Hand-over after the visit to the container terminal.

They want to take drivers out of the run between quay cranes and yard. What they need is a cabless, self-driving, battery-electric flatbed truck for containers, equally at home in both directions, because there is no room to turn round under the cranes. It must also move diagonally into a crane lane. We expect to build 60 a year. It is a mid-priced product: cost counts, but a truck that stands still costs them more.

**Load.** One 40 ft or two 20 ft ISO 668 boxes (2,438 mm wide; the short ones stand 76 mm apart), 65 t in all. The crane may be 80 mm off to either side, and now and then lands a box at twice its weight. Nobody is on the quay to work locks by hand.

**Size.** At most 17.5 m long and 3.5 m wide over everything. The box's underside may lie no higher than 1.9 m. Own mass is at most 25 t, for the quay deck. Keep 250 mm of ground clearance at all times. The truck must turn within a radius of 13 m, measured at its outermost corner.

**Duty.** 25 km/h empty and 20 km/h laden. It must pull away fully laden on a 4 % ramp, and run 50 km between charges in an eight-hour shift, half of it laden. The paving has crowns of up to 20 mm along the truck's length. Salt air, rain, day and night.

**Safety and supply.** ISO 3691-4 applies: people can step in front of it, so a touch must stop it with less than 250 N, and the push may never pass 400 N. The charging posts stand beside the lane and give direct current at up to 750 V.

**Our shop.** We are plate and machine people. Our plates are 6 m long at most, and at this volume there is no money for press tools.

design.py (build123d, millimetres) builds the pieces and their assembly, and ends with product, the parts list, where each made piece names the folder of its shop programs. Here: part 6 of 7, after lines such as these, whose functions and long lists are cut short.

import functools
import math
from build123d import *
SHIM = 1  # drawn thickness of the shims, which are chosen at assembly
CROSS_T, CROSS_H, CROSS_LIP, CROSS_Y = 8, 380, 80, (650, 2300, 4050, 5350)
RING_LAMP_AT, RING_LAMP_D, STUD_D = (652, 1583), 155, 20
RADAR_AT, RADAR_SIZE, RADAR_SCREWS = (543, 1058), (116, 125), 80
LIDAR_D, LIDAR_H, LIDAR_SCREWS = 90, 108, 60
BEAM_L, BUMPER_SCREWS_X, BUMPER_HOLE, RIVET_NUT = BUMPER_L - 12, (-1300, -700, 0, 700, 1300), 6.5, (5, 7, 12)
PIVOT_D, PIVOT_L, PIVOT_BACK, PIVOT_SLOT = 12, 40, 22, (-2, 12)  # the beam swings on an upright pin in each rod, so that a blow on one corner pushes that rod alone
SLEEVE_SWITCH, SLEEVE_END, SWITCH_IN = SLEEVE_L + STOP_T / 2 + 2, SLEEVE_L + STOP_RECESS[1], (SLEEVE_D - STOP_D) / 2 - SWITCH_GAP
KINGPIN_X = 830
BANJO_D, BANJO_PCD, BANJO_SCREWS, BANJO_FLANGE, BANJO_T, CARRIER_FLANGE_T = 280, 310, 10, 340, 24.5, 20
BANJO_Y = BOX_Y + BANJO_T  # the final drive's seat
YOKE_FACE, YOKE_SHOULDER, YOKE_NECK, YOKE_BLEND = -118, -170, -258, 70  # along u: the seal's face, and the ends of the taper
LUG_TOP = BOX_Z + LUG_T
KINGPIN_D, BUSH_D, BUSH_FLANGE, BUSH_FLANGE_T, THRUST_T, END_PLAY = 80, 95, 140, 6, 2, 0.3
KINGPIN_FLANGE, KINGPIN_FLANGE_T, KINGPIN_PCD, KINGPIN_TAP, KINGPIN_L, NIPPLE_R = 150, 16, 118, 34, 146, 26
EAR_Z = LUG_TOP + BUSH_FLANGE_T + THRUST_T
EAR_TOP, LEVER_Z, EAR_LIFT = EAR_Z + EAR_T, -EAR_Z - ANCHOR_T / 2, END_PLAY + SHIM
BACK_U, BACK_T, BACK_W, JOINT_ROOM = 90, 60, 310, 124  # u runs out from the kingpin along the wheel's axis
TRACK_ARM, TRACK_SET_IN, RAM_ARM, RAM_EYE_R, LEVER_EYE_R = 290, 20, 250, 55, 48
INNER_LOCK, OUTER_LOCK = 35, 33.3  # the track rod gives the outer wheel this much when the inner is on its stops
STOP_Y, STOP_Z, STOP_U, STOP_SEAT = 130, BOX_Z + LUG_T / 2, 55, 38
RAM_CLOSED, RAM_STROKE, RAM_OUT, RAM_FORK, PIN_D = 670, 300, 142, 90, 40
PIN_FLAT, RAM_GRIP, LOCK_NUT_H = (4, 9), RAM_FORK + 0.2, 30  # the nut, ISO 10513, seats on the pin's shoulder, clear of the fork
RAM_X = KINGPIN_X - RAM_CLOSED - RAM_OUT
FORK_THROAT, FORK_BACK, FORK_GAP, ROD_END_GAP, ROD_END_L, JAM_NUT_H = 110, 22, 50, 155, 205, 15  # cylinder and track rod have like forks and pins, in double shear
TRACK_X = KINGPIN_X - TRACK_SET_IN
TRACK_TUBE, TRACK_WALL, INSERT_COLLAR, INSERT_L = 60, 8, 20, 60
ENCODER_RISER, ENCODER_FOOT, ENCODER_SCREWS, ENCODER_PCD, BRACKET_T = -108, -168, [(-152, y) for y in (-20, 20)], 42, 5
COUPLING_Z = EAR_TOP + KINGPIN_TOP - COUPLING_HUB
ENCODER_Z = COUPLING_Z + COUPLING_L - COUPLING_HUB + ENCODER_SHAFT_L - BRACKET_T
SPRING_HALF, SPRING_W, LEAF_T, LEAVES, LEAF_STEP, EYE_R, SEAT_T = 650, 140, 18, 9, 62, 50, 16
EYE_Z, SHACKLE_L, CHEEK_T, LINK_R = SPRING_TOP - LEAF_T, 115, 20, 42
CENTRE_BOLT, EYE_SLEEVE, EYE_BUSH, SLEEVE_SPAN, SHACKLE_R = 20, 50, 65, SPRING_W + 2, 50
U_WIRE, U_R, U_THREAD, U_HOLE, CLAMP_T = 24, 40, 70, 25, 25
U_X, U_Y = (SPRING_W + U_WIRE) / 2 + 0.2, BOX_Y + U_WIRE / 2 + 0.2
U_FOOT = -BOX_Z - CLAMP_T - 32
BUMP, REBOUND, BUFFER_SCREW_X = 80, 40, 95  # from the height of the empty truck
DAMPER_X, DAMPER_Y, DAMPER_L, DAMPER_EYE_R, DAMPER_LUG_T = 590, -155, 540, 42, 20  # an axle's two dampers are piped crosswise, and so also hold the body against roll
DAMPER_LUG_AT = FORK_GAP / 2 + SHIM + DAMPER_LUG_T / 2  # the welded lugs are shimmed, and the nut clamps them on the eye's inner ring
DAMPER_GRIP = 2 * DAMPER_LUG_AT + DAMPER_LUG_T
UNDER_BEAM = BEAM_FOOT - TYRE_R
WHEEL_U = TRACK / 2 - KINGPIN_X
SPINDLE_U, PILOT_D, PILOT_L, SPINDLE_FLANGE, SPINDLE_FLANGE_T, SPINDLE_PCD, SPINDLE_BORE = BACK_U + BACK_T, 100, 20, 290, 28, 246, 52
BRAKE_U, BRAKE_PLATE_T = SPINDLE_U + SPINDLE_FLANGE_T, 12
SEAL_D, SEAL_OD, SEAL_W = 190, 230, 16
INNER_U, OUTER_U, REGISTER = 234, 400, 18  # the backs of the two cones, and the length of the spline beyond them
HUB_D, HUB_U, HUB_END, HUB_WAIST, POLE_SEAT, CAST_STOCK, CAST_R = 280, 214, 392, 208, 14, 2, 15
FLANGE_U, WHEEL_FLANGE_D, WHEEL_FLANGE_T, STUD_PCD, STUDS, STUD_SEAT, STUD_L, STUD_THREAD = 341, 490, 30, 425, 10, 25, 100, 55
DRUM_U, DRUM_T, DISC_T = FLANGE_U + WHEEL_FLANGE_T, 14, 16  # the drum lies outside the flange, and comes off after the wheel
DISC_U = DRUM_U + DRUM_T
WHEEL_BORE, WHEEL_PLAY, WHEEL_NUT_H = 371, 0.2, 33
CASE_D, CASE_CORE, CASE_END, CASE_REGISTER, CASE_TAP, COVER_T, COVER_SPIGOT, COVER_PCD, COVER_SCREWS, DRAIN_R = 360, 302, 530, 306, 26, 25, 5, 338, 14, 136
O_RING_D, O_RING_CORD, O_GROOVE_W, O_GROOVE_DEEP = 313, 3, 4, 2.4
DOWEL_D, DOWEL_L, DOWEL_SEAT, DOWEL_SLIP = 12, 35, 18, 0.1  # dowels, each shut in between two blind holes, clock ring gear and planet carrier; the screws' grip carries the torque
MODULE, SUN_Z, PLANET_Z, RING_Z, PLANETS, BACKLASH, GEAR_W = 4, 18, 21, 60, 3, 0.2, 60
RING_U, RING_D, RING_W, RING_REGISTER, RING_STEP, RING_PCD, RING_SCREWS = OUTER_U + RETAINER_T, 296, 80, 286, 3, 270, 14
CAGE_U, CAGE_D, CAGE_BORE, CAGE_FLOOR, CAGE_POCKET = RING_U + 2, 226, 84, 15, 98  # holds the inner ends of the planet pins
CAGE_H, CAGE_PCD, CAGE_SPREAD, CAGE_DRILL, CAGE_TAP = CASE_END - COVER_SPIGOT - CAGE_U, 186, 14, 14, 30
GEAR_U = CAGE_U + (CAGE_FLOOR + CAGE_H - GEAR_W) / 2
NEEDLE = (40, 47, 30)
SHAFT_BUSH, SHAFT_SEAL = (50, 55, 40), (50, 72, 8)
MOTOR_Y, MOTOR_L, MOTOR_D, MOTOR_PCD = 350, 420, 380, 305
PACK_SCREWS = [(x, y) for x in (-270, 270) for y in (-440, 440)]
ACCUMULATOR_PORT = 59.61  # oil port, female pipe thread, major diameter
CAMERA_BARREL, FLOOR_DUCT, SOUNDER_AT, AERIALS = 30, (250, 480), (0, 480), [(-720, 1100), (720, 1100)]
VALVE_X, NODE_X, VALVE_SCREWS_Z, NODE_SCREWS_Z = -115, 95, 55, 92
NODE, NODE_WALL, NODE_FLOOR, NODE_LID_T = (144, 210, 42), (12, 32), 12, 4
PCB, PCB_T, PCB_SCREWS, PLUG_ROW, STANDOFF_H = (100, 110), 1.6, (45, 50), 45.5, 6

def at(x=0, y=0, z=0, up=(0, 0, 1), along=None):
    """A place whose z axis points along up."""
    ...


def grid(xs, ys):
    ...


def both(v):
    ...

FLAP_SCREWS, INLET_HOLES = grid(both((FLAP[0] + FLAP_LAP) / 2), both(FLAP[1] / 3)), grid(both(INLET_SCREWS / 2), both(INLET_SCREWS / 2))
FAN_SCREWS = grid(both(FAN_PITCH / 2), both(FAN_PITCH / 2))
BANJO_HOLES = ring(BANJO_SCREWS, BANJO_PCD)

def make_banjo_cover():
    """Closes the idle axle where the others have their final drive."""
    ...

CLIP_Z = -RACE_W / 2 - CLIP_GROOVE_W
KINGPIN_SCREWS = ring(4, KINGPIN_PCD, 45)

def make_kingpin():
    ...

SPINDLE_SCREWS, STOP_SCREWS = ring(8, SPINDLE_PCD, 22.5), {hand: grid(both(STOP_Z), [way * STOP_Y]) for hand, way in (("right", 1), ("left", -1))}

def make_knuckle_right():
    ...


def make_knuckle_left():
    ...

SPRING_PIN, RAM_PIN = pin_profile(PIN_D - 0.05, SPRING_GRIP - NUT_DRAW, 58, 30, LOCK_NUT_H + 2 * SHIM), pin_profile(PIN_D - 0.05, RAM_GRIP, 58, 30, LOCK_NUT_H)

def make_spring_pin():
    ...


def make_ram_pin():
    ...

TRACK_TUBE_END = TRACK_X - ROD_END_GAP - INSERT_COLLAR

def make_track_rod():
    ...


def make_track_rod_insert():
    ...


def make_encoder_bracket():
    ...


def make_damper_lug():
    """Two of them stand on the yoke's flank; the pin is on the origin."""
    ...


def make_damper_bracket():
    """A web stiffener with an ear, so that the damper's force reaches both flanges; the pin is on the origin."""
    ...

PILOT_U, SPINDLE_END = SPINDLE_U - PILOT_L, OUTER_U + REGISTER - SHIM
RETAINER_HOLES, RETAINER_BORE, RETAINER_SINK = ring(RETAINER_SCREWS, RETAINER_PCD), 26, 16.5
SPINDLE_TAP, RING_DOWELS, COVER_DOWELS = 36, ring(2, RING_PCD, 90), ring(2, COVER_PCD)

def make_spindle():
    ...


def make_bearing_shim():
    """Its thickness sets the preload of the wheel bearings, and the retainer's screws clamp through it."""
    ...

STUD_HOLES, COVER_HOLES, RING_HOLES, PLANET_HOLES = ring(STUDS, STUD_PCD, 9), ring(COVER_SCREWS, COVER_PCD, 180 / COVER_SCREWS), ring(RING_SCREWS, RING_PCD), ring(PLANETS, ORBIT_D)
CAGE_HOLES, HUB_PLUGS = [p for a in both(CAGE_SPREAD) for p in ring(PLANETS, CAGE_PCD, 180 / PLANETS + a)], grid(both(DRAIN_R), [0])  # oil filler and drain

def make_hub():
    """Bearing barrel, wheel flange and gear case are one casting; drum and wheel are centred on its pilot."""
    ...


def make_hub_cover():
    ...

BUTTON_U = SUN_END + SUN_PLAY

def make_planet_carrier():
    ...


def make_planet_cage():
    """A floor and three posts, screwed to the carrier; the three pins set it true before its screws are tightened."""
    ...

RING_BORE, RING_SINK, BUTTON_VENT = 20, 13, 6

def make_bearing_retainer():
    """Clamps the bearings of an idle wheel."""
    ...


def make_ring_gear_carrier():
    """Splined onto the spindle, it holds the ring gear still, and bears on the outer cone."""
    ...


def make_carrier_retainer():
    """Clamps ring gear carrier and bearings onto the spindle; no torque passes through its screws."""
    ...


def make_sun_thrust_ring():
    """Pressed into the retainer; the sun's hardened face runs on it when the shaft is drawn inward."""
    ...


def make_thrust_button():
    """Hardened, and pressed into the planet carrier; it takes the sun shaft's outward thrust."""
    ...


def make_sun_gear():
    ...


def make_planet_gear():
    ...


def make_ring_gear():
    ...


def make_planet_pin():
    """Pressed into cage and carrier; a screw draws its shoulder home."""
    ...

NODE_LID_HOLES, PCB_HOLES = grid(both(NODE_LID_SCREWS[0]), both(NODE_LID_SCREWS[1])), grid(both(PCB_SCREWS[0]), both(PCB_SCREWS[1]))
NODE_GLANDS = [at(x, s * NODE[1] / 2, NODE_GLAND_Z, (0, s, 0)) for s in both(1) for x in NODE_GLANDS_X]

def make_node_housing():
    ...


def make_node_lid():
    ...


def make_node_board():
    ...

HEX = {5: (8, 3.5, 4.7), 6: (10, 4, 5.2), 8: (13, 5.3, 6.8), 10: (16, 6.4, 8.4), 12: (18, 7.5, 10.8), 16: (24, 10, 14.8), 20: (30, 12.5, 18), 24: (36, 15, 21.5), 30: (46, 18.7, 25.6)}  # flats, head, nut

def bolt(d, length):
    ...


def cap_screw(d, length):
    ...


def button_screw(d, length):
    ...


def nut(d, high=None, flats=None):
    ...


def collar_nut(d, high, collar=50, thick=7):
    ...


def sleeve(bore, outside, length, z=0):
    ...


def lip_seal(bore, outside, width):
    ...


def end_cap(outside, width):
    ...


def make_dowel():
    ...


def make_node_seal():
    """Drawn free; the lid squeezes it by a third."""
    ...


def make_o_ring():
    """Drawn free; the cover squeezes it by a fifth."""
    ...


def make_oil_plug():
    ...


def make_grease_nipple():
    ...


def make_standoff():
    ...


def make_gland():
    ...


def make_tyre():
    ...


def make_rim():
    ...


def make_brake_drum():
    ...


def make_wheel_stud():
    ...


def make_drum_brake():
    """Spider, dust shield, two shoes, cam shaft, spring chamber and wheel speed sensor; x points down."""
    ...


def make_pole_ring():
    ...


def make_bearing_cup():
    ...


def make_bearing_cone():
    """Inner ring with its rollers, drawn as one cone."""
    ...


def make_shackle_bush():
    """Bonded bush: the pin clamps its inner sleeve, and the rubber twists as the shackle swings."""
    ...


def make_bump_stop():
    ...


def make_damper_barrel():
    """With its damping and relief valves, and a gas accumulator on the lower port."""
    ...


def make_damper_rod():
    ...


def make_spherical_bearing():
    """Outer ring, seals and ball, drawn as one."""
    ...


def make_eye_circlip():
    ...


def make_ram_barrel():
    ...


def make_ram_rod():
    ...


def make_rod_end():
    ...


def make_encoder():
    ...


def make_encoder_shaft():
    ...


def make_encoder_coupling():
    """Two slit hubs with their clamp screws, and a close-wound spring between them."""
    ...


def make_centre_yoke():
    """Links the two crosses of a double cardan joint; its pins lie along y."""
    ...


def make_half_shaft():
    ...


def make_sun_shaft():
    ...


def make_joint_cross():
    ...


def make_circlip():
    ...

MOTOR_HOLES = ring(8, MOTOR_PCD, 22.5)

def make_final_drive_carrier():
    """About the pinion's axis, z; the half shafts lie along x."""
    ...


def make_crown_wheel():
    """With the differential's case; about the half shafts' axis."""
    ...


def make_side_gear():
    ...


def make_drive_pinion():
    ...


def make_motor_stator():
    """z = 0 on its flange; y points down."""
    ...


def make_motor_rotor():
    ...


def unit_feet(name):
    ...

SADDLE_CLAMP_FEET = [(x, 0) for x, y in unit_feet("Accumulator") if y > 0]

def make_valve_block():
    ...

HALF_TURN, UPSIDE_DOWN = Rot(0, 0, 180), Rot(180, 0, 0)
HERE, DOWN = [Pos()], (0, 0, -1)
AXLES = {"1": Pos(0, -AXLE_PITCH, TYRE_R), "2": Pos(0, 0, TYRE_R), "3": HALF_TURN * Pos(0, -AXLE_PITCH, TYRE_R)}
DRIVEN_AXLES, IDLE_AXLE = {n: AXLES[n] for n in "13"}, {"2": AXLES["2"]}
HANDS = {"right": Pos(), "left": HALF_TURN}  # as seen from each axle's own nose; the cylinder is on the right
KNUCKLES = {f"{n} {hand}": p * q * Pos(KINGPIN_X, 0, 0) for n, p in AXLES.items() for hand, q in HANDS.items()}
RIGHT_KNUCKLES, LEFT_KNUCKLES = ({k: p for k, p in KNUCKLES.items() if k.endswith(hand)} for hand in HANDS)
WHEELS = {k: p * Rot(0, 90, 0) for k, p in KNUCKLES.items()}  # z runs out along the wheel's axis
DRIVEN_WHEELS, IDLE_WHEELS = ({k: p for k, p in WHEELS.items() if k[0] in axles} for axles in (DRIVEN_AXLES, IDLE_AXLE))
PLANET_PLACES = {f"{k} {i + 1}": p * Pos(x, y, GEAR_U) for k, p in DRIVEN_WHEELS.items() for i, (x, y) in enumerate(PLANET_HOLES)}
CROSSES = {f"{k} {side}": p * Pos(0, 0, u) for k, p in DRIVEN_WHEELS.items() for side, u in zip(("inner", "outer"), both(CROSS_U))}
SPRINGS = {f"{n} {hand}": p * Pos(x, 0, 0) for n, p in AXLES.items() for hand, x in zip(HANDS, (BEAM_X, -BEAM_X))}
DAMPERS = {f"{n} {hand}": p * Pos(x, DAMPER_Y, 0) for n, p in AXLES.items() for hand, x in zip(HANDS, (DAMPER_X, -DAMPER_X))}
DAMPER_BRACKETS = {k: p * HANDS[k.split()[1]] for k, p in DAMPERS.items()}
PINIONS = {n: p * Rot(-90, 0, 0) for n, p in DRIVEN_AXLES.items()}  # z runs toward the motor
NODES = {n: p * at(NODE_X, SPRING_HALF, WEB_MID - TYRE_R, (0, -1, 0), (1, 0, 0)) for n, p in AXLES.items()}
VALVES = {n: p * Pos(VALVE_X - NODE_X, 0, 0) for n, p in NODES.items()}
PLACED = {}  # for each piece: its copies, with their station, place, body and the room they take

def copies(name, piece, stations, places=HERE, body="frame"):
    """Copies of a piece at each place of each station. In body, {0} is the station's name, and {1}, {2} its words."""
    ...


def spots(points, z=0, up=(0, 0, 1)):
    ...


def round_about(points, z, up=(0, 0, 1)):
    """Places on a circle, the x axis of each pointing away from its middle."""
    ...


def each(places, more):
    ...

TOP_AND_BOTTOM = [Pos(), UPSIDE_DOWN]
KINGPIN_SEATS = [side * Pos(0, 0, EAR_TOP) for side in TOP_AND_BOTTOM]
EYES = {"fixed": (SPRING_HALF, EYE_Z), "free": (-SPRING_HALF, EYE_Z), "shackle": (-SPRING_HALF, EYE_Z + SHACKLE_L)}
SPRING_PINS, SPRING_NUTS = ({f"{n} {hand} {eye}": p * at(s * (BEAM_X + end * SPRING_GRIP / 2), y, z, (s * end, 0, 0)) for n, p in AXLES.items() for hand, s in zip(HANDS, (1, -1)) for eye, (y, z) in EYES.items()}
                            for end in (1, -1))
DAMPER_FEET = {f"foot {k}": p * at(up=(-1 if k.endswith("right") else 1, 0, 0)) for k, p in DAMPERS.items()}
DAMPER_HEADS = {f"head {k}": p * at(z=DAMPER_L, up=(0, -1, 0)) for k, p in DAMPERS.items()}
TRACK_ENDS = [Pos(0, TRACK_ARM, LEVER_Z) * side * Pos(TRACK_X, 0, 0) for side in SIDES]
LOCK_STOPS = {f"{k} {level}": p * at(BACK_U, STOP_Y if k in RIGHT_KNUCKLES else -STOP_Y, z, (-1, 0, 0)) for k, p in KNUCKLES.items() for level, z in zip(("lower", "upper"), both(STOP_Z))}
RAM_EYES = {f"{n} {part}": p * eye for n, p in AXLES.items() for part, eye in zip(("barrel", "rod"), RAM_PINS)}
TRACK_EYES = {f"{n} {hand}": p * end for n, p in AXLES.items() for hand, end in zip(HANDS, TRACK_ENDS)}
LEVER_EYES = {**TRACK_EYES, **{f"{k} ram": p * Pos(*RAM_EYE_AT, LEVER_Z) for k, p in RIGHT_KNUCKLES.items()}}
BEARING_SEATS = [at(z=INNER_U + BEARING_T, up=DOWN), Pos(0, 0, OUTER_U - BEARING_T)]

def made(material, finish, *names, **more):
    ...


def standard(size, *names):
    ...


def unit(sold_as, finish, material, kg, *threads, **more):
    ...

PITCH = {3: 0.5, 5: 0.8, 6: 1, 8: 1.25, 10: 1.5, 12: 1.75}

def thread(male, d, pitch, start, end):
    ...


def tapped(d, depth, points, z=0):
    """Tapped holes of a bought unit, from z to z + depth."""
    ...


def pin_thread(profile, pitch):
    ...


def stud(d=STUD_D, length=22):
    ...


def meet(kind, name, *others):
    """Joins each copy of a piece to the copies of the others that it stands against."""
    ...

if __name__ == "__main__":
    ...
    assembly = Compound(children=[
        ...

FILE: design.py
        *copies("Shackle bush", make_shackle_bush(), SPRINGS, [at(0, -SPRING_HALF, EYE_Z + SHACKLE_L, (1, 0, 0))]),  # Shackle bush
        *copies("Spring pin", make_spring_pin(), SPRING_PINS),  # Spring pin
        *copies("Spring pin nut", nut(30, LOCK_NUT_H), SPRING_NUTS),  # Spring pin nut
        *copies("Eye shim", sleeve(PIN_D + 0.1, EYE_SLEEVE, SHIM), SPRINGS, [at(s * SLEEVE_SPAN / 2, y, z, (s, 0, 0)) for y, z in EYES.values() for s in both(1)]),  # Eye shim
        *copies("Bump stop", make_bump_stop(), SPRINGS, [Pos(0, 0, UNDER_BEAM)]),  # Bump stop
        *copies("Bump stop bolt", bolt(12, 30), SPRINGS, spots(grid(both(BUFFER_SCREW_X), [0]), UNDER_BEAM - 8, DOWN)),  # Bump stop bolt
        *copies("Damper lug", make_damper_lug(), DAMPERS, [Pos(x, 0, 0) * Rot(-90, 0, 0) for x in both(DAMPER_LUG_AT)], "axle {1}"),  # Damper lug
        *copies("Damper bracket", make_damper_bracket(), DAMPER_BRACKETS, [Pos(0, y, DAMPER_L) for y in both(DAMPER_LUG_AT)]),  # Damper bracket
        *copies("Damper barrel", make_damper_barrel(), DAMPERS, HERE, "axle {1}"),  # Damper barrel
        *copies("Damper rod", make_damper_rod(), DAMPERS),  # Damper rod
        *copies("Damper shim", sleeve(PIN_D + 0.1, EYE_SLEEVE, SHIM), DAMPER_FEET, each(TOP_AND_BOTTOM, [Pos(0, 0, FORK_GAP / 2)]), "axle {2}"),  # Damper shim
        *copies("Damper shim", sleeve(PIN_D + 0.1, EYE_SLEEVE, SHIM), DAMPER_HEADS, each(TOP_AND_BOTTOM, [Pos(0, 0, FORK_GAP / 2)])),  # Damper shim
        *copies("Damper pin", make_ram_pin(), DAMPER_FEET, [Pos(0, 0, DAMPER_GRIP / 2)], "axle {2}"),  # Damper pin
        *copies("Damper pin", make_ram_pin(), DAMPER_HEADS, [Pos(0, 0, DAMPER_GRIP / 2)]),  # Damper pin
        *copies("Damper pin nut", nut(30, LOCK_NUT_H), DAMPER_FEET, [at(z=-DAMPER_GRIP / 2, up=DOWN)], "axle {2}"),  # Damper pin nut
        *copies("Damper pin nut", nut(30, LOCK_NUT_H), DAMPER_HEADS, [at(z=-DAMPER_GRIP / 2, up=DOWN)]),  # Damper pin nut
        # knuckles and steering
        *copies("Knuckle right", make_knuckle_right(), RIGHT_KNUCKLES, HERE, "knuckle {0}"),  # Knuckle right
        *copies("Knuckle left", make_knuckle_left(), LEFT_KNUCKLES, HERE, "knuckle {0}"),  # Knuckle left
        *copies("Lever bearing", make_spherical_bearing(), LEVER_EYES, HERE, "knuckle {1} {2}"),  # Lever bearing
        *copies("Lever circlip", make_eye_circlip(), LEVER_EYES, [Pos(0, 0, CLIP_Z)], "knuckle {1} {2}"),  # Lever circlip
        *copies("Kingpin", make_kingpin(), KNUCKLES, KINGPIN_SEATS, "knuckle {0}"),  # Kingpin
        *copies("Kingpin shim", sleeve(KINGPIN_D + 0.1, 100, SHIM), KNUCKLES, [Pos(0, 0, EAR_Z + END_PLAY)], "knuckle {0}"),  # Kingpin shim
        *copies("Kingpin washer", sleeve(KINGPIN_D + 0.1, BUSH_FLANGE, THRUST_T), KNUCKLES, each(TOP_AND_BOTTOM, [Pos(0, 0, EAR_Z - THRUST_T)]), "knuckle {0}"),  # Kingpin washer
        *copies("Kingpin bolt", bolt(16, 45), KNUCKLES, each(KINGPIN_SEATS, spots(KINGPIN_SCREWS, KINGPIN_FLANGE_T)), "knuckle {0}"),  # Kingpin bolt
        *copies("Grease nipple", make_grease_nipple(), KNUCKLES, each(KINGPIN_SEATS, [Pos(0, NIPPLE_R, KINGPIN_FLANGE_T)]), "knuckle {0}"),  # Grease nipple
        *copies("Lock stop bolt", bolt(20, 60), LOCK_STOPS, [Pos(0, 0, BACK_U - STOP_U - HEX[20][1])], "knuckle {1} {2}"),  # Lock stop bolt
        *copies("Lock stop nut", nut(20), LOCK_STOPS, HERE, "knuckle {1} {2}"),  # Lock stop nut
        *copies("Steering cylinder barrel", make_ram_barrel(), AXLES, [Pos(RAM_X, -RAM_ARM, LEVER_Z)], "cylinder {0} barrel"),  # Steering cylinder barrel
        *copies("Steering cylinder rod", make_ram_rod(), AXLES, [Pos(RAM_X + RAM_OUT, -RAM_ARM, LEVER_Z)], "cylinder {0} rod"),  # Steering cylinder rod
        *copies("Ram pin", make_ram_pin(), RAM_EYES, HERE, "cylinder {0}"),  # Ram pin
        *copies("Ram pin nut", nut(30, LOCK_NUT_H), RAM_EYES, [at(z=-RAM_GRIP, up=DOWN)], "cylinder {0}"),  # Ram pin nut
        *copies("Track rod", make_track_rod(), AXLES, [Pos(0, TRACK_ARM, LEVER_Z)], "track rod {0}"),  # Track rod
        *copies("Track rod insert", make_track_rod_insert(), AXLES, each(TRACK_ENDS, [at(TRACK_TUBE_END - TRACK_X, up=(1, 0, 0))]), "track rod {0}"),  # Track rod insert
        *copies("Rod end", make_rod_end(), TRACK_EYES, HERE, "track rod {1}"),  # Rod end
        *copies("Rod end nut", nut(30, JAM_NUT_H), TRACK_EYES, [at(-ROD_END_GAP, up=(1, 0, 0))], "track rod {1}"),  # Rod end nut

        *copies("Track pin", make_ram_pin(), TRACK_EYES, [Pos(0, 0, RAM_FORK / 2)], "track rod {1}"),  # Track pin
        *copies("Track pin nut", nut(30, LOCK_NUT_H), TRACK_EYES, [at(z=RAM_FORK / 2 - RAM_GRIP, up=DOWN)], "track rod {1}"),  # Track pin nut
        *copies("Encoder bracket", make_encoder_bracket(), KNUCKLES, HERE, "axle {1}"),  # Encoder bracket
        *copies("Encoder bracket bolt", bolt(8, 20), KNUCKLES, spots(ENCODER_SCREWS, LUG_TOP + BRACKET_T), "axle {1}"),  # Encoder bracket bolt
        *copies("Kingpin encoder", make_encoder(), KNUCKLES, [Pos(0, 0, ENCODER_Z + BRACKET_T)], "axle {1}"),  # Kingpin encoder
        *copies("Kingpin encoder shaft", make_encoder_shaft(), KNUCKLES, [Pos(0, 0, ENCODER_Z + BRACKET_T)], "knuckle {0}"),  # Kingpin encoder shaft
        *copies("Encoder coupling", make_encoder_coupling(), KNUCKLES, [Pos(0, 0, COUPLING_Z)], "knuckle {0}"),  # Encoder coupling
        *copies("Encoder screw", button_screw(5, 12), KNUCKLES, spots(grid(both(ENCODER_PCD / 2), [0]), ENCODER_Z, DOWN), "axle {1}"),  # Encoder screw
        # wheel ends
        *copies("Spindle", make_spindle(), WHEELS, HERE, "knuckle {0}"),  # Spindle
        *copies("Drum brake", make_drum_brake(), WHEELS, HERE, "knuckle {0}"),  # Drum brake
        *copies("Spindle screw", cap_screw(20, 80), WHEELS, spots(SPINDLE_SCREWS, BRAKE_U + BRAKE_PLATE_T), "knuckle {0}"),  # Spindle screw
        *copies("Bearing shim", make_bearing_shim(), WHEELS, [Pos(0, 0, SPINDLE_END)], "knuckle {0}"),  # Bearing shim
        *copies("Wheel bearing cone", make_bearing_cone(), WHEELS, BEARING_SEATS, "knuckle {0}"),  # Wheel bearing cone
        *copies("Wheel bearing cup", make_bearing_cup(), WHEELS, BEARING_SEATS, "wheel {0}"),  # Wheel bearing cup
        *copies("Hub", make_hub(), WHEELS, HERE, "wheel {0}"),  # Hub
        *copies("Hub seal", lip_seal(SEAL_D, SEAL_OD, SEAL_W), WHEELS, [Pos(0, 0, HUB_U + 2)], "wheel {0}"),  # Hub seal
        *copies("Pole ring", make_pole_ring(), WHEELS, [Pos(0, 0, HUB_U + 1)], "wheel {0}"),  # Pole ring
        *copies("Brake drum", make_brake_drum(), WHEELS, HERE, "wheel {0}"),  # Brake drum
        *copies("Wheel stud", make_wheel_stud(), WHEELS, spots(STUD_HOLES, FLANGE_U, DOWN), "wheel {0}"),  # Wheel stud
        *copies("Bearing retainer", make_bearing_retainer(), IDLE_WHEELS, [Pos(0, 0, OUTER_U)], "knuckle {0}"),  # Bearing retainer
        *copies("Ring gear carrier", make_ring_gear_carrier(), DRIVEN_WHEELS, [Pos(0, 0, OUTER_U)], "knuckle {0}"),  # Ring gear carrier
        *copies("Retainer screw", cap_screw(16, 40), DRIVEN_WHEELS, spots(RETAINER_HOLES, RING_U - RETAINER_SINK), "knuckle {0}"),  # Retainer screw
        *copies("Retainer bolt", bolt(16, 55), IDLE_WHEELS, spots(RETAINER_HOLES, RING_U), "knuckle {0}"),  # Retainer bolt
        *copies("Ring gear", make_ring_gear(), DRIVEN_WHEELS, [Pos(0, 0, RING_U)], "knuckle {0}"),  # Ring gear
        *copies("Ring gear screw", cap_screw(12, 50), DRIVEN_WHEELS, spots(RING_HOLES, OUTER_U + RING_SINK, DOWN), "knuckle {0}"),  # Ring gear screw
        *copies("Carrier retainer", make_carrier_retainer(), DRIVEN_WHEELS, [Pos(0, 0, OUTER_U)], "knuckle {0}"),  # Carrier retainer
        *copies("Sun thrust ring", make_sun_thrust_ring(), DRIVEN_WHEELS, [Pos(0, 0, RING_U)], "knuckle {0}"),  # Sun thrust ring
        *copies("Thrust button", make_thrust_button(), DRIVEN_WHEELS, [Pos(0, 0, BUTTON_U)], "wheel {0}"),  # Thrust button
        *copies("Ring gear dowel", make_dowel(), DRIVEN_WHEELS, spots(RING_DOWELS, RING_U + DOWEL_L / 2, DOWN), "knuckle {0}"),  # Ring gear dowel
        *copies("Sun gear", make_sun_gear(), DRIVEN_WHEELS, [Pos(0, 0, GEAR_U)], "sun {0}"),  # Sun gear
        *copies("Sun circlip", make_circlip(), DRIVEN_WHEELS, [Pos(0, 0, GEAR_U + GEAR_W + 0.05)], "sun {0}"),  # Sun circlip
        *copies("Planet gear", make_planet_gear(), PLANET_PLACES, HERE, "planet {0}"),  # Planet gear
        *copies("Planet bearing", sleeve(NEEDLE[0] + 0.03, *NEEDLE[1:]), PLANET_PLACES, [Pos(0, 0, NEEDLE[2]) * side for side in TOP_AND_BOTTOM], "planet {0}"),  # Planet bearing
        *copies("Planet pin", make_planet_pin(), PLANET_PLACES, [Pos(0, 0, CAGE_U - GEAR_U)], "wheel {1} {2}"),  # Planet pin
        *copies("Planet pin bolt", bolt(12, 30), DRIVEN_WHEELS, spots(PLANET_HOLES, CASE_END + COVER_T), "wheel {0}"),  # Planet pin bolt
        *copies("Planet cage", make_planet_cage(), DRIVEN_WHEELS, [Pos(0, 0, CAGE_U)], "wheel {0}"),  # Planet cage
        *copies("Cage bolt", bolt(16, 55), DRIVEN_WHEELS, spots(CAGE_HOLES, CASE_END + COVER_T), "wheel {0}"),  # Cage bolt
        *copies("Planet washer", sleeve(NEEDLE[0] + 0.2, 60, THRUST_T), PLANET_PLACES, [Pos(0, 0, CAGE_U - GEAR_U + z) for z in (CAGE_H - THRUST_T, CAGE_FLOOR)], "wheel {1} {2}"),  # Planet washer
        *copies("Planet carrier", make_planet_carrier(), DRIVEN_WHEELS, [Pos(0, 0, CASE_END)], "wheel {0}"),  # Planet carrier
        *copies("Hub cover", make_hub_cover(), IDLE_WHEELS, [Pos(0, 0, CASE_END)], "wheel {0}"),  # Hub cover
        *copies("Cover O-ring", make_o_ring(), WHEELS, [Pos(0, 0, CASE_END + O_GROOVE_DEEP / 2)], "wheel {0}"),  # Cover O-ring
        *copies("Cover screw", cap_screw(12, 45), WHEELS, spots(COVER_HOLES, CASE_END + COVER_T), "wheel {0}"),  # Cover screw
        *copies("Cover dowel", make_dowel(), DRIVEN_WHEELS, spots(COVER_DOWELS, CASE_END - DOWEL_L / 2), "wheel {0}"),  # Cover dowel
        *copies("Hub oil plug", make_oil_plug(), WHEELS, spots(HUB_PLUGS, CASE_END + COVER_T), "wheel {0}"),  # Hub oil plug
        *copies("Rim", make_rim(), WHEELS, [Pos(0, 0, WHEEL_U)], "wheel {0}"),  # Rim
        *copies("Tyre", make_tyre(), WHEELS, [Pos(0, 0, WHEEL_U)], "wheel {0}"),  # Tyre
        *copies("Wheel nut", collar_nut(24, WHEEL_NUT_H), WHEELS, spots(STUD_HOLES, DISC_U + DISC_T), "wheel {0}"),  # Wheel nut
        # drive line
        *copies("Sun shaft", make_sun_shaft(), DRIVEN_WHEELS, HERE, "sun {0}"),  # Sun shaft
        *copies("Joint cross", make_joint_cross(), CROSSES, HERE, "{3} cross {1} {2}"),  # Joint cross
        *copies("Centre yoke", make_centre_yoke(), DRIVEN_WHEELS, HERE, "centre yoke {0}"),  # Centre yoke
        *copies("Half shaft", make_half_shaft(), DRIVEN_WHEELS, [UPSIDE_DOWN], "half shaft {0}"),  # Half shaft
        *copies("Side gear", make_side_gear(), DRIVEN_WHEELS, [Pos(0, 0, -KINGPIN_X)], "side gear {0}"),  # Side gear
        *copies("Spindle bush", sleeve(*SHAFT_BUSH), DRIVEN_WHEELS, [Pos(0, 0, PILOT_U + SHAFT_SEAL[2])], "knuckle {0}"),  # Spindle bush
        *copies("Spindle seal", lip_seal(*SHAFT_SEAL), DRIVEN_WHEELS, [Pos(0, 0, PILOT_U)], "knuckle {0}"),  # Spindle seal
        *copies("Housing bush", sleeve(*SHAFT_BUSH), DRIVEN_WHEELS, [at(z=YOKE_FACE - SHAFT_SEAL[2], up=DOWN)], "axle {1}"),  # Housing bush
        *copies("Housing seal", lip_seal(*SHAFT_SEAL), DRIVEN_WHEELS, [at(z=YOKE_FACE, up=DOWN)], "axle {1}"),  # Housing seal
        *copies("Spindle cap", end_cap(*SHAFT_SEAL[1:]), IDLE_WHEELS, [Pos(0, 0, PILOT_U)], "knuckle {0}"),  # Spindle cap
        *copies("Housing cap", end_cap(*SHAFT_SEAL[1:]), IDLE_WHEELS, [at(z=YOKE_FACE, up=DOWN)], "axle {1}"),  # Housing cap
        *copies("Final drive carrier", make_final_drive_carrier(), PINIONS, HERE, "axle {0}"),  # Final drive carrier
        *copies("Crown wheel", make_crown_wheel(), DRIVEN_AXLES, [Rot(0, 90, 0)], "differential {0}"),  # Crown wheel
        *copies("Drive pinion", make_drive_pinion(), PINIONS, HERE, "rotor {0}"),  # Drive pinion
        *copies("Banjo cover", make_banjo_cover(), IDLE_AXLE, [Rot(-90, 0, 0) * Pos(0, 0, BANJO_Y)], "axle {0}"),  # Banjo cover
        *copies("Banjo bolt", bolt(12, 40), AXLES, each([Rot(-90, 0, 0)], round_about(BANJO_HOLES, BANJO_Y + CARRIER_FLANGE_T)), "axle {0}"),  # Banjo bolt
        *copies("Traction motor stator", make_motor_stator(), PINIONS, [Pos(0, 0, MOTOR_Y)], "axle {0}"),  # Traction motor stator
        *copies("Traction motor rotor", make_motor_rotor(), PINIONS, [Pos(0, 0, MOTOR_Y)], "rotor {0}"),  # Traction motor rotor
        *copies("Motor bolt", bolt(12, 40), PINIONS, round_about(MOTOR_HOLES, MOTOR_Y - 20, DOWN), "axle {0}"),  # Motor bolt
        # steering control
        *copies("Valve block", make_valve_block(), VALVES),  # Valve block
        *copies("Valve bolt", bolt(8, 25), VALVES, spots(grid([0], both(VALVE_SCREWS_Z)), -CROSS_T, DOWN)),  # Valve bolt
        *copies("Node housing", make_node_housing(), NODES),  # Node housing
        *copies("Node bolt", bolt(8, 20), NODES, spots(grid([0], both(NODE_SCREWS_Z)), -CROSS_T, DOWN)),  # Node bolt
        *copies("Node standoff", make_standoff(), NODES, spots(PCB_HOLES, NODE_FLOOR)),  # Node standoff
        *copies("Node board", make_node_board(), NODES, [Pos(0, 0, NODE_FLOOR + STANDOFF_H)]),  # Node board
        *copies("Node board screw", cap_screw(3, 6), NODES, spots(PCB_HOLES, NODE_FLOOR + STANDOFF_H + PCB_T)),  # Node board screw
        *copies("Node gland", make_gland(), NODES, NODE_GLANDS),  # Node gland
        *copies("Node seal", make_node_seal(), NODES, [Pos(0, 0, NODE[2] - O_GROOVE_DEEP)]),  # Node seal
        *copies("Node lid", make_node_lid(), NODES, [Pos(0, 0, NODE[2])]),  # Node lid
        *copies("Node lid screw", button_screw(5, 12), NODES, spots(NODE_LID_HOLES, NODE[2] + NODE_LID_T)),  # Node lid screw
    ])

    PLATE, SHEET, BAR, GEAR_STEEL = "structural steel S355", "mild steel S235", "alloy steel 42CrMo4", "case-hardening steel 16MnCr5"
    FRAME_PAINT, NOSE_PAINT, WHITE, BLUE_GREY, DARK, BLACK = "#d3d5cd paint", "#9ba39e paint", "#e9ecf2 paint", "#8d9db5 paint", "#2e3944 paint", "#1f2224 paint"
    YELLOW, SIGNAL_YELLOW, RED, BLACK_PLASTIC, CASE_GREY = "#d5a021 paint", "#d9e03a paint", "#e8483c paint", "black plastic", "#8c9296 paint"
    FINAL_DRIVE = "bevel gearbox 31:6 with differential, drop-in carrier for a drive axle"
    DRIVE_SHAFT = "steer axle drive shaft with double cardan joint, 4 kNm, ISO 14 splines"
    MOTOR = "traction motor, permanent magnet, 618 V 140 kW, 600 Nm rated, 1350 Nm peak, liquid cooled, with resolver"
    CYLINDER = "hydraulic cylinder 100/56 x 300, double acting, 210 bar, fork ends"
    DAMPER = "hydraulic damper cylinder 80/40 x 145, double acting, 210 bar, spherical eyes, with damping and relief valves and a 0.25 l gas accumulator"
    ENCODER, WHEEL = "absolute rotary encoder 58 mm, 24 V, 4-20 mA, IP69K", "port wheel, tyre 16.00-25 on rim 11.25-25, 160 kN at 25 km/h"
    BEARING, RING_LAMP = "taper roller bearing 32030, 150 x 225 x 48", "LED headlamp 155 mm with light ring, 24 V 30 W"
    LIDAR, LIDAR_FEET = "lidar, 32 lines, 360 degrees, 24 V 12 W", tapped(6, 14, grid([0], both(LIDAR_SCREWS / 2)))
    EXTINGUISHER = "powder fire extinguisher 3 kg with vehicle bracket"
    FLANGES = ("Top flange", "Top flange end", "Bottom flange", "Bottom flange end")
    KNUCKLE_PIECES = ("Knuckle right", "Knuckle left")
    dowel_holes = lambda points, z: [{"at": [round(x, 3), round(y, 3), z], "position": 0.04} for x, y in points]
    feet = lambda name: tapped(10, 22, unit_feet(name))
    lock = lambda k: (-OUTER_LOCK, INNER_LOCK) if k.endswith("right") else (-INNER_LOCK, OUTER_LOCK)

    product = {
        "name": "autonomous port container truck",
        "yearly": 60,
        "pieces": {
            **made(PLATE, FRAME_PAINT, "Headboard", "Bolster face", "End bolster web", "End bolster sole", "End bolster cap", "End bolster lid", "Bolster tie", "Middle bolster web", "Middle bolster sole", "Middle bolster cap",
                   "Middle bolster lid", "Top flange", "Top flange end", "Side rail", "End guide", "End guide rib", "End stop", "Middle tie"),
            **made(PLATE, DARK, "Main web", "Main web end", "Bottom flange", "Bottom flange end", "Web stiffener", "Cross member", "Diaphragm", "Cradle wall", "Battery tray", "Service tray", "Equipment shelf", "Horn", "Horn gusset", "Horn tie", "Bumper hanger",
                   "Spring hanger", "Shackle hanger", "Damper bracket", "Guide rib", "Bumper guide", "Centre stop tube", "Inlet bracket"),
            **made(PLATE, YELLOW, "Side guide"),
            **made("wear steel 450 HB", DARK, "End pad", "Middle pad"),
            **made(SHEET, CASE_GREY, "Long deck plate", "Short deck plate"),
            **made(SHEET, NOSE_PAINT, "Nose hood", "Nose flank right", "Nose flank left", "Nose rim", "Lamp panel", "Centre panel", "Nose cheek right", "Nose cheek left", "Name panel soffit", "Brow side", "Nose hatch", "Hatch coaming", "Roof bow"),
            **made(SHEET, WHITE, "Name panel", "Name panel end"),
            **made(SHEET, BLUE_GREY, "Wing right", "Wing left", "Shoulder panel right", "Shoulder panel left", "Power bay panel", "Cooler bay panel", "Disconnect cover"),
            **made(SHEET, DARK, "Nose floor", "Chin", "Sensor strip", "Radar fascia", "Arm stub", "Arm seat", "Arm side", "Arm back", "Arm keel", "Arm rib", "Boom", "Boom pedestal", "Lidar post", "Lidar shelf", "Marker tab"),
            **made(SHEET, SIGNAL_YELLOW, "Warning plate"),
            **made("aluminium 6061-T6", DARK, "Bumper beam", "Bumper lug"),
            **made("aluminium 5052-H32", SIGNAL_YELLOW, "Bumper face"),
            **made(PLATE, RED, "Number board"),
            **made("structural steel S460", BLACK, "Housing front", "Housing back", "Housing chord"),
            **made(PLATE, BLACK, "Housing bowl", "Bowl cap", "Banjo ring", "Banjo cover", "Ram anchor", "Spring seat", "Spring clamp",
                   "Shackle link", "Damper lug", "Track rod", "Hub cover"),
            **made("ductile iron", BLACK, "Hub", "Spring saddle"),
            **made(BAR, BLACK, "Planet carrier"),
            **made(SHEET, "zinc steel", "Encoder bracket", "Bumper stop", "Centre stop cap"),
            **made("steel C45", "zinc steel", "Centre stop"),
            **made("steel C45", "steel", "Bearing retainer", "Ring gear carrier", "Carrier retainer", "Planet cage"),
            **made("stainless steel 304", "stainless steel", "Bumper rod", "Bearing shim"),
            **made(BAR, "steel", "Spindle", "Kingpin", "Ring gear"),
            **made(BAR, "zinc steel", "Spring pin", threads=[pin_thread(SPRING_PIN, 2)]),
            **made(BAR, "zinc steel", "Ram pin", "Track pin", "Damper pin", folder="ram_pin", threads=[pin_thread(RAM_PIN, 2)]),
            **made(BAR, "blackened steel", "U-bolt", threads=[thread(True, U_WIRE, 3, (x, 0, U_FOOT), (x, 0, U_FOOT + U_THREAD)) for x in both(U_X)]),
            **made(PLATE, BLACK, "Track rod insert", threads=[thread(False, 30, 2, (0, 0, INSERT_COLLAR), (0, 0, INSERT_COLLAR - INSERT_L))]),
            **made("cast steel", BLACK, "Axle yoke"),
            **{name: piece for hand in HANDS for name, piece in made(BAR, BLACK, f"Knuckle {hand}", threads=[thread(False, 20, 2.5, (SPINDLE_U, y, -x), (BACK_U, y, -x)) for x, y in SPINDLE_SCREWS + STOP_SCREWS[hand]]).items()},
            **made(GEAR_STEEL, "steel", "Sun gear", "Planet gear", "Planet pin", "Thrust button"),
            **made("phosphor bronze", "bronze", "Kingpin bush", "Sun thrust ring"),
            **made("spring steel", BLACK, "Bumper spring", "Centre stop spring"),
            **made("aluminium 6061-T6", "aluminium", "Node housing", "Antenna mast"),
            **made("aluminium 5052-H32", "aluminium", "Node lid"),
            **made("FR4", "green plastic", "Node board"),
            **standard("ISO10642 M10x30", "Pad screw"),
            **standard("ISO7380 M5x12", "Warning plate screw", "Display screw", "Encoder screw", "Node lid screw", "Arm clip screw", "Bumper screw"),
            **standard("ISO7380 M5x16", "Lamp screw", "Fan screw"),
            **standard("ISO7380 M6x12", "Disconnect cover screw", "Corner lidar screw", "Upper lidar screw"),
            **standard("ISO7380 M6x16", "Inlet screw", "Hatch screw", "Radar screw"),
            **standard("ISO4017 M8x16", "Extinguisher bolt", "Corner camera bolt"),
            **standard("ISO4017 M8x20", "Encoder bracket bolt", "Node bolt"),
            **standard("ISO4017 M8x25", "Valve bolt", "Centre stop bolt"),
            **standard("ISO4762 M8x16", "Side camera bolt", "Antenna bolt"),
            **standard("ISO4017 M6x10", "Earth screw", "Shelf earth screw"),
            **standard("ISO4017 M8x70", "Arm bolt"),
            **standard("ISO4017 M10x20", "Shoulder bolt", "Board bolt", "Computer bolt", "Nose bolt", "Wax hole screw"),
            **standard("ISO4017 M10x25", "Shelf bolt", "Power unit bolt", "Cooler bay bolt", "Service tray bolt"),
            **standard("ISO4762 M10x20", "Boom bolt"),
            **standard("ISO4017 M12x25", "Pack bolt"),
            **standard("ISO4017 M12x30", "Bump stop bolt", "Planet pin bolt"),
            **standard("ISO4017 M12x35", "Bumper guide bolt"),
            **standard("ISO4017 M12x40", "Banjo bolt", "Motor bolt"),
            **standard("ISO4762 M12x45", "Cover screw"),
            **standard("ISO4017 M16x35", "Bumper stop bolt"),
            **standard("ISO4017 M16x45", "Kingpin bolt"),
            **standard("ISO4017 M16x55", "Retainer bolt", "Cage bolt"),
            **standard("ISO4017 M20x60", "Lock stop bolt"),
            **standard("ISO4762 M3x6", "Node board screw"),
            **standard("ISO4762 M12x50", "Ring gear screw"),
            **standard("ISO4762 M16x40", "Retainer screw"),
            **standard("ISO4762 M20x80", "Spindle screw"),
            **standard("ISO4032 M8", "Arm nut"),
            **standard("CLINCH M5", "Lamp nut", "Display nut", "Chin nut"),
            **standard("CLINCH M6", "Disconnect cover nut"),
            **standard("ISO4032 M20", "Lock stop nut"),
            **standard("GLAND M16", "Node gland"),
            **{name: unit("flanged button head screw ISO 7380-2 M8x16", "zinc steel", "steel", 0.011, thread(True, 8, PITCH[8], (0, 0, 0), (0, 0, -16))) for name in ("Deck screw", "Panel screw")},
            **{name: unit("all-metal lock nut ISO 10513 M30x2", "zinc steel", "steel", 0.25, thread(False, 30, 2, (0, 0, 0), (0, 0, LOCK_NUT_H))) for name in ("Spring pin nut", "Ram pin nut", "Track pin nut", "Damper pin nut")},
            "Wheel stud": unit("wheel stud M24x1.5 x 100, class 10.9, knurled", "blackened steel", "steel", 0.46, thread(True, 24, 1.5, (0, 0, STUD_THREAD - STUD_L), (0, 0, -STUD_L))),
            "Wheel nut": unit("wheel nut M24x1.5 with captive thrust washer, class 10", "blackened steel", "steel", 0.22, thread(False, 24, 1.5, (0, 0, 0), (0, 0, WHEEL_NUT_H))),
            "U-bolt nut": unit("flange lock nut M24, class 10", "zinc steel", "steel", 0.17, thread(False, U_WIRE, 3, (0, 0, 0), (0, 0, U_WIRE))),
            "Shelf nut": unit("hexagon weld nut DIN 929 M10", "steel", "steel", 0.011, *tapped(10, 8, [(0, 0)])),
            "Bumper nut": unit("blind rivet nut M5, flush head", "aluminium", "aluminium", 0.001, *tapped(5, -RIVET_NUT[2], [(0, 0)])),
            "Bumper pivot": unit("shoulder screw 12 x 40, M10, ISO 7379, stainless", "stainless steel", "stainless steel", 0.058, thread(True, 10, PITCH[10], (0, 0, -PIVOT_L), (0, 0, -PIVOT_L - 16))),
            "Bumper pivot nut": unit("flange lock nut ISO 7043 M10, stainless", "stainless steel", "stainless steel", 0.013, *tapped(10, 11.4, [(0, 0)])),
            "Shelf washer": unit("washer DIN 7349 10.5x25x4", "zinc steel", "steel", 0.013),
            **{name: unit("hardened dowel pin 12 m6 x 35, steel, ISO 8734", "steel", "steel", 0.031) for name in ("Ring gear dowel", "Cover dowel")},
            "Kingpin shim": unit("shim ring DIN 988 80x100x1", "steel", "steel", 0.022), **{name: unit("shim ring DIN 988 40x50x1", "steel", "steel", 0.006) for name in ("Eye shim", "Damper shim")},
            **{name: unit(f"{kind} for tube {size}", BLACK_PLASTIC, "polyethylene", kg) for name, kind, size, kg in (
                ("Horn plug", "end plug", "200 x 120 x 10", 0.13), ("Bumper plug", "end plug", "80 x 80 x 3", 0.036), ("Pedestal plug", "end plug", "60 x 40 x 3", 0.014),
                ("Boom plug", "end plug", "40 x 40 x 3", 0.009), ("Post plug", "end plug", "30 x 30 x 3", 0.006), ("Boom grommet", "open cable insert", "40 x 40 x 3", 0.006))},
            "Duct grommet": unit("rubber cable bush for a 130 mm hole", "black rubber", "rubber EPDM", 0.05), "Floor grommet": unit("rubber cable bush for a 20 mm hole", "black rubber", "rubber EPDM", 0.003),
            "Lead sleeve": unit("rubber cable sleeve 21x25.6x60", "black rubber", "rubber EPDM", 0.012),
            "Arm spacer": unit("spacer sleeve 8.4x12x42", "zinc steel", "steel", 0.019),
            "Node seal": unit("foam seal, EPDM sponge cord 3.5 x 3.5, endless", "black rubber", "foam EPDM", 0.003),
            "Hatch gasket": unit("self-adhesive sealing strip, EPDM 35 x 2", "black rubber", "rubber EPDM", 0.26),
            "Axle breather": unit("gearbox breather M20x1.5", "zinc steel", "steel", 0.06, stud(20, 12)),
            **{name: unit("end cap seal 72x8 NBR", "black rubber", "rubber NBR", 0.04) for name in ("Spindle cap", "Housing cap")},
            "Rod end nut": unit("thin nut ISO 8675 M30x2", "zinc steel", "steel", 0.13, thread(False, 30, 2, (0, 0, 0), (0, 0, JAM_NUT_H))),
            **{name: unit("lock nut M20x1.5", "nickel", "brass", 0.018, thread(False, STUD_D, 1.5, (0, 0, 0), (0, 0, 8))) for name in ("Stud nut", "Marker nut")},
            "Brow camera nut": unit("lock nut M30x1.5", "nickel", "brass", 0.028, thread(False, CAMERA_BARREL, 1.5, (0, 0, 0), (0, 0, 8))),
            "Stop button nut": unit("ring nut M22x1.5", BLACK_PLASTIC, "PA6", 0.002, thread(False, 22, 1.5, (0, 0, 0), (0, 0, 6))),
            **{name: unit("screw plug DIN 908 M20x1.5 with seal", "zinc steel", "steel", 0.04, stud(20, 12)) for name in ("Axle oil plug", "Hub oil plug")},
            "Grease nipple": unit("grease nipple DIN 71412 M10x1", "zinc steel", "steel", 0.007, thread(True, 10, 1, (0, 0, 0), (0, 0, -6))),
            "Node standoff": unit("hexagon standoff M3x6, male and female", "nickel", "brass", 0.001, thread(True, 3, 0.5, (0, 0, 0), (0, 0, -6)), *tapped(3, -5, [(0, 0)], STANDOFF_H)),
            "Sun circlip": unit("external circlip DIN 471 35x1.5", "blackened steel", "spring steel", 0.004, flexible=True),
            "Cover O-ring": unit("O-ring 310x3 NBR", "black rubber", "rubber NBR", 0.009),
            "Hub seal": unit("shaft seal 190x230x16 NBR", "black rubber", "rubber NBR", 0.35),
            **{name: unit("shaft seal 50x72x8 NBR", "black rubber", "rubber NBR", 0.03) for name in ("Spindle seal", "Housing seal")},
            **{name: unit("wrapped bush 50x55x40", "bronze", "bronze", 0.13) for name in ("Spindle bush", "Housing bush")},
            "Bumper bush": unit("wrapped bush 40x44x40, PTFE lined", "bronze", "bronze", 0.08),
            **{name: unit("spherical plain bearing GE 40 FW-2RS, 40x68x40, sealed, maintenance-free, tilts 17 degrees, 360 kN", "steel", "steel", 0.48) for name in ("Anchor bearing", "Lever bearing")},
            **{name: unit("internal circlip DIN 472 68x2.5", "zinc steel", "spring steel", 0.02, flexible=True) for name in ("Anchor circlip", "Lever circlip")},
            "Planet bearing": unit("drawn cup needle bearing 40x47x30", "steel", "steel", 0.08),
            "Planet washer": unit("thrust washer 40x60x2, hardened", "steel", "steel", 0.024), "Kingpin washer": unit("thrust washer 80x140x2, hardened and ground", "steel", "steel", 0.16),
            "Wheel bearing cone": unit(BEARING, "steel", "steel", 4.7), "Wheel bearing cup": unit(BEARING, "steel", "steel", 1.45),
            "Rod end": unit("forged fork end for a 40 mm pin, 200 kN, male M30x2", "zinc steel", "steel", 4.9, thread(True, 30, 2, (-FORK_THROAT - FORK_BACK, 0, 0), (-ROD_END_L, 0, 0))),
            "Tyre": unit(WHEEL, "black rubber", "rubber NR", 235), "Rim": unit(WHEEL, CASE_GREY, "steel", 120),
            "Brake drum": unit("outboard brake drum 500 x 160", BLACK, "cast iron", 55),
            "Drum brake": unit("air drum brake 500 x 150 with spring chamber, 8.5 bar, and wheel speed sensor", BLACK, "steel", 62),
            "Pole ring": unit("pole ring 280 for a wheel speed sensor", "zinc steel", "steel", 1.6),
            "Leaf spring": unit("leaf spring 1300 x 140, nine leaves of 18, 2.3 kN/mm, bushed eyes, 250 kN", BLACK, "spring steel", 165),
            "Shackle bush": unit("bonded bush 40x65x142", "steel", "steel", 1.5),
            "Bump stop": unit("rubber buffer 110 x 110 on a plate", "black rubber", "rubber NR", 2.2),
            "Damper barrel": unit(DAMPER, BLACK, "steel", 12), "Damper rod": unit(DAMPER, "chrome", "steel", 5.5),
            "Steering cylinder barrel": unit(CYLINDER, BLACK, "steel", 21), "Steering cylinder rod": unit(CYLINDER, "chrome", "steel", 14),
            "Kingpin encoder": unit(ENCODER, "aluminium", "aluminium", 0.25, *tapped(5, 10, grid(both(ENCODER_PCD / 2), [0]))), "Kingpin encoder shaft": unit(ENCODER, "stainless steel", "stainless steel", 0.025),
            "Encoder coupling": unit("spring coupling 26 x 50 with clamp hubs, bores 10, stainless; gives 1.5 radially, 1 axially and 5 degrees", "stainless steel", "stainless steel", 0.09),
            "Half shaft": unit(DRIVE_SHAFT, "steel", "steel", 11), "Joint cross": unit(DRIVE_SHAFT, "steel", "steel", 0.9), "Centre yoke": unit(DRIVE_SHAFT, "steel", "steel", 2), "Sun shaft": unit(DRIVE_SHAFT, "steel", "steel", 7),
            "Final drive carrier": unit(FINAL_DRIVE, BLACK, "cast iron", 48), "Crown wheel": unit(FINAL_DRIVE, "steel", "steel", 21), "Side gear": unit(FINAL_DRIVE, "steel", "steel", 2.2), "Drive pinion": unit(FINAL_DRIVE, "steel", "steel", 5.5),
            "Traction motor stator": unit(MOTOR, CASE_GREY, "aluminium", 135, *tapped(12, 26, MOTOR_HOLES)), "Traction motor rotor": unit(MOTOR, "steel", "steel", 70),
            "Valve block": unit("proportional steering valve 4/3, 40 l/min, 24 V 1.5 A, with load holding and relief valves and a normally closed shut-off valve, 24 V 0.8 A", "zinc steel", "steel", 10, *tapped(8, 22, grid([0], both(VALVE_SCREWS_Z)))),
            "Battery pack": unit("LiFePO4 battery pack 154.6 V 228 Ah with BMS protection, thermistors and fuse, naturally cooled", BLACK, "aluminium", 230, *tapped(12, 22, PACK_SCREWS)),
            "Inverter": unit("traction inverter 750 V 500 A peak, CAN, safe torque off", "aluminium", "aluminium", 28, *feet("Inverter")),
            "Distribution box": unit("high-voltage distribution box 750 V 500 A with fuses, contactors, precharge, insulation monitor and service disconnect", CASE_GREY, "aluminium", 42, *feet("Distribution box")),
            "Cooling unit": unit("cooling unit 8 kW with radiator, two fans and pump, 618 V", BLACK, "aluminium", 68, *feet("Cooling unit")),
            "Converter": unit("DC/DC converter 618 V to 24 V, 3 kW", "aluminium", "aluminium", 10, *feet("Converter")),
            "Buffer battery": unit("lead battery 24 V 100 Ah with fuse box", BLACK_PLASTIC, "PP", 58, *feet("Buffer battery")),
            "Hydraulic power unit": unit("hydraulic power unit 618 V 11 kW, 180 bar, 35 l/min, 70 l tank, with return filter and pressure manifold: check valve, relief valve and 4-20 mA pressure sensor", "#27476e paint", "steel", 165, *feet("Hydraulic power unit")),
            "Accumulator": unit("bladder accumulator 10 L, 330 bar", "#27476e paint", "forged steel", 34, thread(False, ACCUMULATOR_PORT, 2.309, (0, 0, 0), (0, 0, 22))),
            "Accumulator clamp": unit("accumulator saddle clamp 226 mm, rubber-lined band", "zinc steel", "steel", 2, *tapped(10, 22, SADDLE_CLAMP_FEET)),
            "Compressor": unit("air compressor 618 V 3 kW, 10 bar, with dryer and brake valves", CASE_GREY, "aluminium", 58, *feet("Compressor")),
            "Air tank": unit("air tank 45 l, 12.5 bar", BLACK, "steel", 19, *feet("Air tank")),
            "Driving computer": unit("driving computer 24 V 300 W, IP67, with Ethernet switch, satellite receiver and inertial sensor", "aluminium", "aluminium", 11, *feet("Driving computer")),
            "Radio router": unit("5G and Wi-Fi router 24 V 15 W, IP67", "aluminium", "aluminium", 1.3, *feet("Radio router")),
            "Radio stop receiver": unit("safety radio receiver for remote stop and hand pendant, 24 V 5 W, two channels, IP67", "aluminium", "aluminium", 1.2, *feet("Radio stop receiver")),
            "Radio aerial": unit("wideband puck antenna 100 mm, IP69K", BLACK_PLASTIC, "ASA", 0.3, stud()),
            "Sounder": unit("travel warning sounder 24 V 6 W, 107 dB, IP69K", BLACK_PLASTIC, "PA6", 0.3, stud()),
            "Filter fan": unit("filter fan 120 mm, 24 V 12 W, 150 m3/h, IP68", BLACK_PLASTIC, "PA6", 0.6, *tapped(5, 22, FAN_SCREWS)),
            "Chassis controller": unit("vehicle safety controller 24 V 20 W, IP67, CAN, with lamp outputs and charge control", "aluminium", "aluminium", 3.5, *feet("Chassis controller")),
            "Charging inlet": unit("DC charging inlet 750 V 250 A with earth, pilot, proximity and CAN contacts and pin thermistors", BLACK_PLASTIC, "PA6", 1.1, *tapped(6, 12, INLET_HOLES)),
            "Emergency stop button": unit("emergency stop button 22 mm, two NC contacts, 24 V 3 A", "red plastic", "PA6", 0.06, stud(22, 13)),

            "Bumper switch": unit("inductive safety switch M12x1, 24 V, flush, on within 3 mm", "nickel", "brass", 0.04, thread(True, 12, 1, (0, 0, 0), (0, 0, -SWITCH_IN))),
            "Ring lamp": unit(RING_LAMP, "#59625f plastic", "aluminium", 0.8, stud()), "Ring lamp lens": unit(RING_LAMP, "white plastic", "PC", 0.12),
            "Red lamp": unit("LED tail and stop lamp 270 x 44, 24 V 6 W", "#e0352b plastic", "PC", 0.2),
            "Amber lamp": unit("LED direction lamp 270 x 30, 24 V 5 W", "#c9651f plastic", "PC", 0.14),
            "Marker lamp": unit("LED marker lamp 72 mm, 24 V 1 W", "#f0432f plastic", "PC", 0.09, stud()),
            "Status lamp": unit("LED status lamp 56 mm, 24 V 2 W", "white plastic", "PC", 0.08, stud()),
            "Message display": unit("LED message display 880 x 76, 24 V 40 W", "#d8a79b plastic", "PC", 2.6),
            "Nose camera": unit("camera 56 mm, 24 V 3 W, IP69K", BLACK_PLASTIC, "aluminium", 0.17, stud()),
            "Brow camera": unit("long-range camera 68 mm, 24 V 4 W, IP69K", BLACK_PLASTIC, "aluminium", 0.26, stud(CAMERA_BARREL, 52)),
            "Corner camera": unit("stereo camera 24 V 6 W, IP67", BLACK_PLASTIC, "aluminium", 0.6, *tapped(8, 20, [(0, 0)])),
            "Side camera": unit("fisheye camera 24 V 3 W, IP67", BLACK_PLASTIC, "aluminium", 0.12, *tapped(8, 20, [(0, 0)])),
            "Radar": unit("radar 77 GHz, 24 V 7 W", "#55584f plastic", "PBT", 0.5, *tapped(6, 14, grid(both(RADAR_SCREWS / 2), [0]))),
            "Corner lidar": unit(LIDAR, BLACK_PLASTIC, "aluminium", 0.9, *LIDAR_FEET), "Upper lidar": unit(LIDAR, BLACK_PLASTIC, "aluminium", 0.9, *LIDAR_FEET),
            "Satellite antenna": unit("satellite navigation antenna 150 mm, 5 V", "white plastic", "ASA", 0.4, thread(False, 16, 2, (0, 0, 0), (0, 0, 20))),
            "Fire extinguisher": unit(EXTINGUISHER, "#c22a1e paint", "steel", 5), "Extinguisher bracket": unit(EXTINGUISHER, BLACK, "steel", 1.4),
        },
        # Screws are of class 10.9 or better and go in with thread locker, which also seals those that reach into oil; the banjo flange lies on flange sealant.
        # The grooves round the yokes, the housings' corner seams and the beam splices are welded full, and ground flush. The foundry supplies the knuckles quenched and tempered, and the yokes normalised.
        # Pole rings go on warm, with retaining compound.
        "bodies": {body: [c["copy"] for copies_of in PLACED.values() for c in copies_of if c["body"] == body] for body in dict.fromkeys(c["body"] for copies_of in PLACED.values() for c in copies_of)},
        "joins": [
            *meet("weld", "Main web", "Main web end", *FLANGES, "Web stiffener", "Cross member", "Diaphragm", "Middle bolster web"),
            *meet("weld", "Main web end", *FLANGES, "Web stiffener", "Cross member", "Diaphragm", "Headboard", "End bolster web"),
            *meet("weld", "Top flange", "Top flange end", "Web stiffener", "Middle tie", "Middle bolster cap"), *meet("weld", "Top flange end", "Web stiffener", "Bolster tie", "End bolster cap", "Headboard"),
            *meet("weld", "Bottom flange", "Bottom flange end", "Web stiffener", "Cradle wall", "Spring hanger", "Shackle hanger"),
            *meet("weld", "Bottom flange end", "Web stiffener", "Cradle wall", "Spring hanger", "Shackle hanger", "Horn gusset", "Headboard"),
            *meet("weld", "End bolster web", "End bolster sole", "End bolster cap", "End bolster lid", "Side rail"),
            *meet("weld", "Middle bolster web", "Middle bolster sole", "Middle bolster cap", "Middle bolster lid", "Side rail"),
            *meet("weld", "Headboard", "Bolster face", "End bolster sole", "End bolster cap", "End bolster lid", "End guide", "End stop"), *meet("weld", "End bolster lid", "End bolster cap"), *meet("weld", "Middle bolster lid", "Middle bolster cap"),
            *meet("weld", "Side guide", "End bolster cap", "Middle bolster cap", "Guide rib"), *meet("weld", "Guide rib", "End bolster cap", "Middle bolster cap"), *meet("weld", "End guide", "End guide rib"),
            *meet("weld", "Cradle wall", "Side rail", "Battery tray", "Service tray"), *meet("weld", "Horn", "Horn gusset", "Horn tie", "Bumper hanger"),
            *meet("weld", "Middle tie", "Centre stop tube"), *meet("weld", "Inlet bracket", "Side rail", "Cradle wall"),
            *meet("weld", "Nose floor", "Chin", "Wing right", "Wing left", "Nose flank right", "Nose flank left", "Lamp panel", "Arm seat"), *meet("weld", "Arm seat", "Arm stub"),
            *meet("weld", "Nose hood", "Nose flank right", "Nose flank left", "Nose rim", "Roof bow", "Hatch coaming"), *meet("weld", "Shelf nut", "Equipment shelf"), *meet("weld", "Arm rib", "Arm keel"),
            *meet("weld", "Lamp panel", "Nose rim", "Centre panel", "Nose cheek right", "Nose cheek left", "Name panel", "Name panel end"),
            *meet("weld", "Centre panel", "Nose cheek right", "Nose cheek left", "Name panel"), *meet("weld", "Name panel end", "Name panel", "Name panel soffit"), *meet("weld", "Brow side", "Nose rim"), *meet("weld", "Chin", "Wing right", "Wing left"),
            *meet("weld", "Arm side", "Arm keel", "Arm back"), *meet("weld", "Boom", "Boom pedestal", "Marker tab", "Lidar post"), *meet("weld", "Lidar post", "Lidar shelf"),
            *meet("weld", "Housing chord", "Housing front", "Housing back", "Axle yoke", "Spring seat"), *meet("weld", "Axle yoke", "Housing front", "Housing back", "Damper lug"), *meet("weld", "Banjo ring", "Housing front"),
            *meet("weld", "Housing bowl", "Housing back", "Bowl cap"), *meet("weld", "Ram anchor", "Housing chord"),
            *meet("weld", "Damper bracket", "Main web", "Main web end", *FLANGES), *meet("weld", "Track rod", "Track rod insert"), *meet("weld", "Bumper lug", "Bumper beam"),
            *meet("press", "Kingpin bush", "Axle yoke"), *meet("press", "Shackle bush", "Shackle hanger"), *meet("press", "Bumper bush", "Bumper guide"), *meet("press", "Hub", "Wheel bearing cup", "Hub seal", "Pole ring", "Wheel stud"),
            *meet("press", "Spindle", "Spindle bush", "Spindle seal"), *meet("press", "Axle yoke", "Housing bush", "Housing seal"),
            *meet("press", "Planet gear", "Planet bearing"), *meet("press", "Planet pin", "Planet carrier", "Planet cage"), *meet("snap", "Sun circlip", "Sun shaft"),
            *meet("press", "Thrust button", "Planet carrier"), *meet("press", "Sun thrust ring", "Carrier retainer"), *meet("clamp", "Encoder coupling", "Kingpin", "Kingpin encoder shaft"),
            *meet("press", "Ring gear dowel", "Ring gear"), *meet("press", "Cover dowel", "Hub"),
            *meet("press", "Anchor bearing", "Ram anchor"), *meet("snap", "Anchor circlip", "Ram anchor"), *meet("press", "Lever bearing", *KNUCKLE_PIECES), *meet("snap", "Lever circlip", *KNUCKLE_PIECES),
            *meet("press", "Spindle cap", "Spindle"), *meet("press", "Housing cap", "Axle yoke"),
            *meet("press", "Lamp nut", "Lamp panel"), *meet("press", "Display nut", "Centre panel"), *meet("press", "Chin nut", "Chin"), *meet("press", "Disconnect cover nut", "Power bay panel"),
            *meet("press", "Horn plug", "Horn"), *meet("press", "Bumper beam", "Bumper plug", "Bumper nut"), *meet("press", "Boom", "Boom plug", "Boom grommet"), *meet("press", "Boom pedestal", "Pedestal plug", "Lead sleeve"),
            *meet("press", "Post plug", "Lidar post"), *meet("press", "Duct grommet", "Cross member", "Diaphragm", "Headboard"), *meet("press", "Floor grommet", "Nose floor"),
            *meet("clamp", "Accumulator clamp", "Accumulator"),
        ],
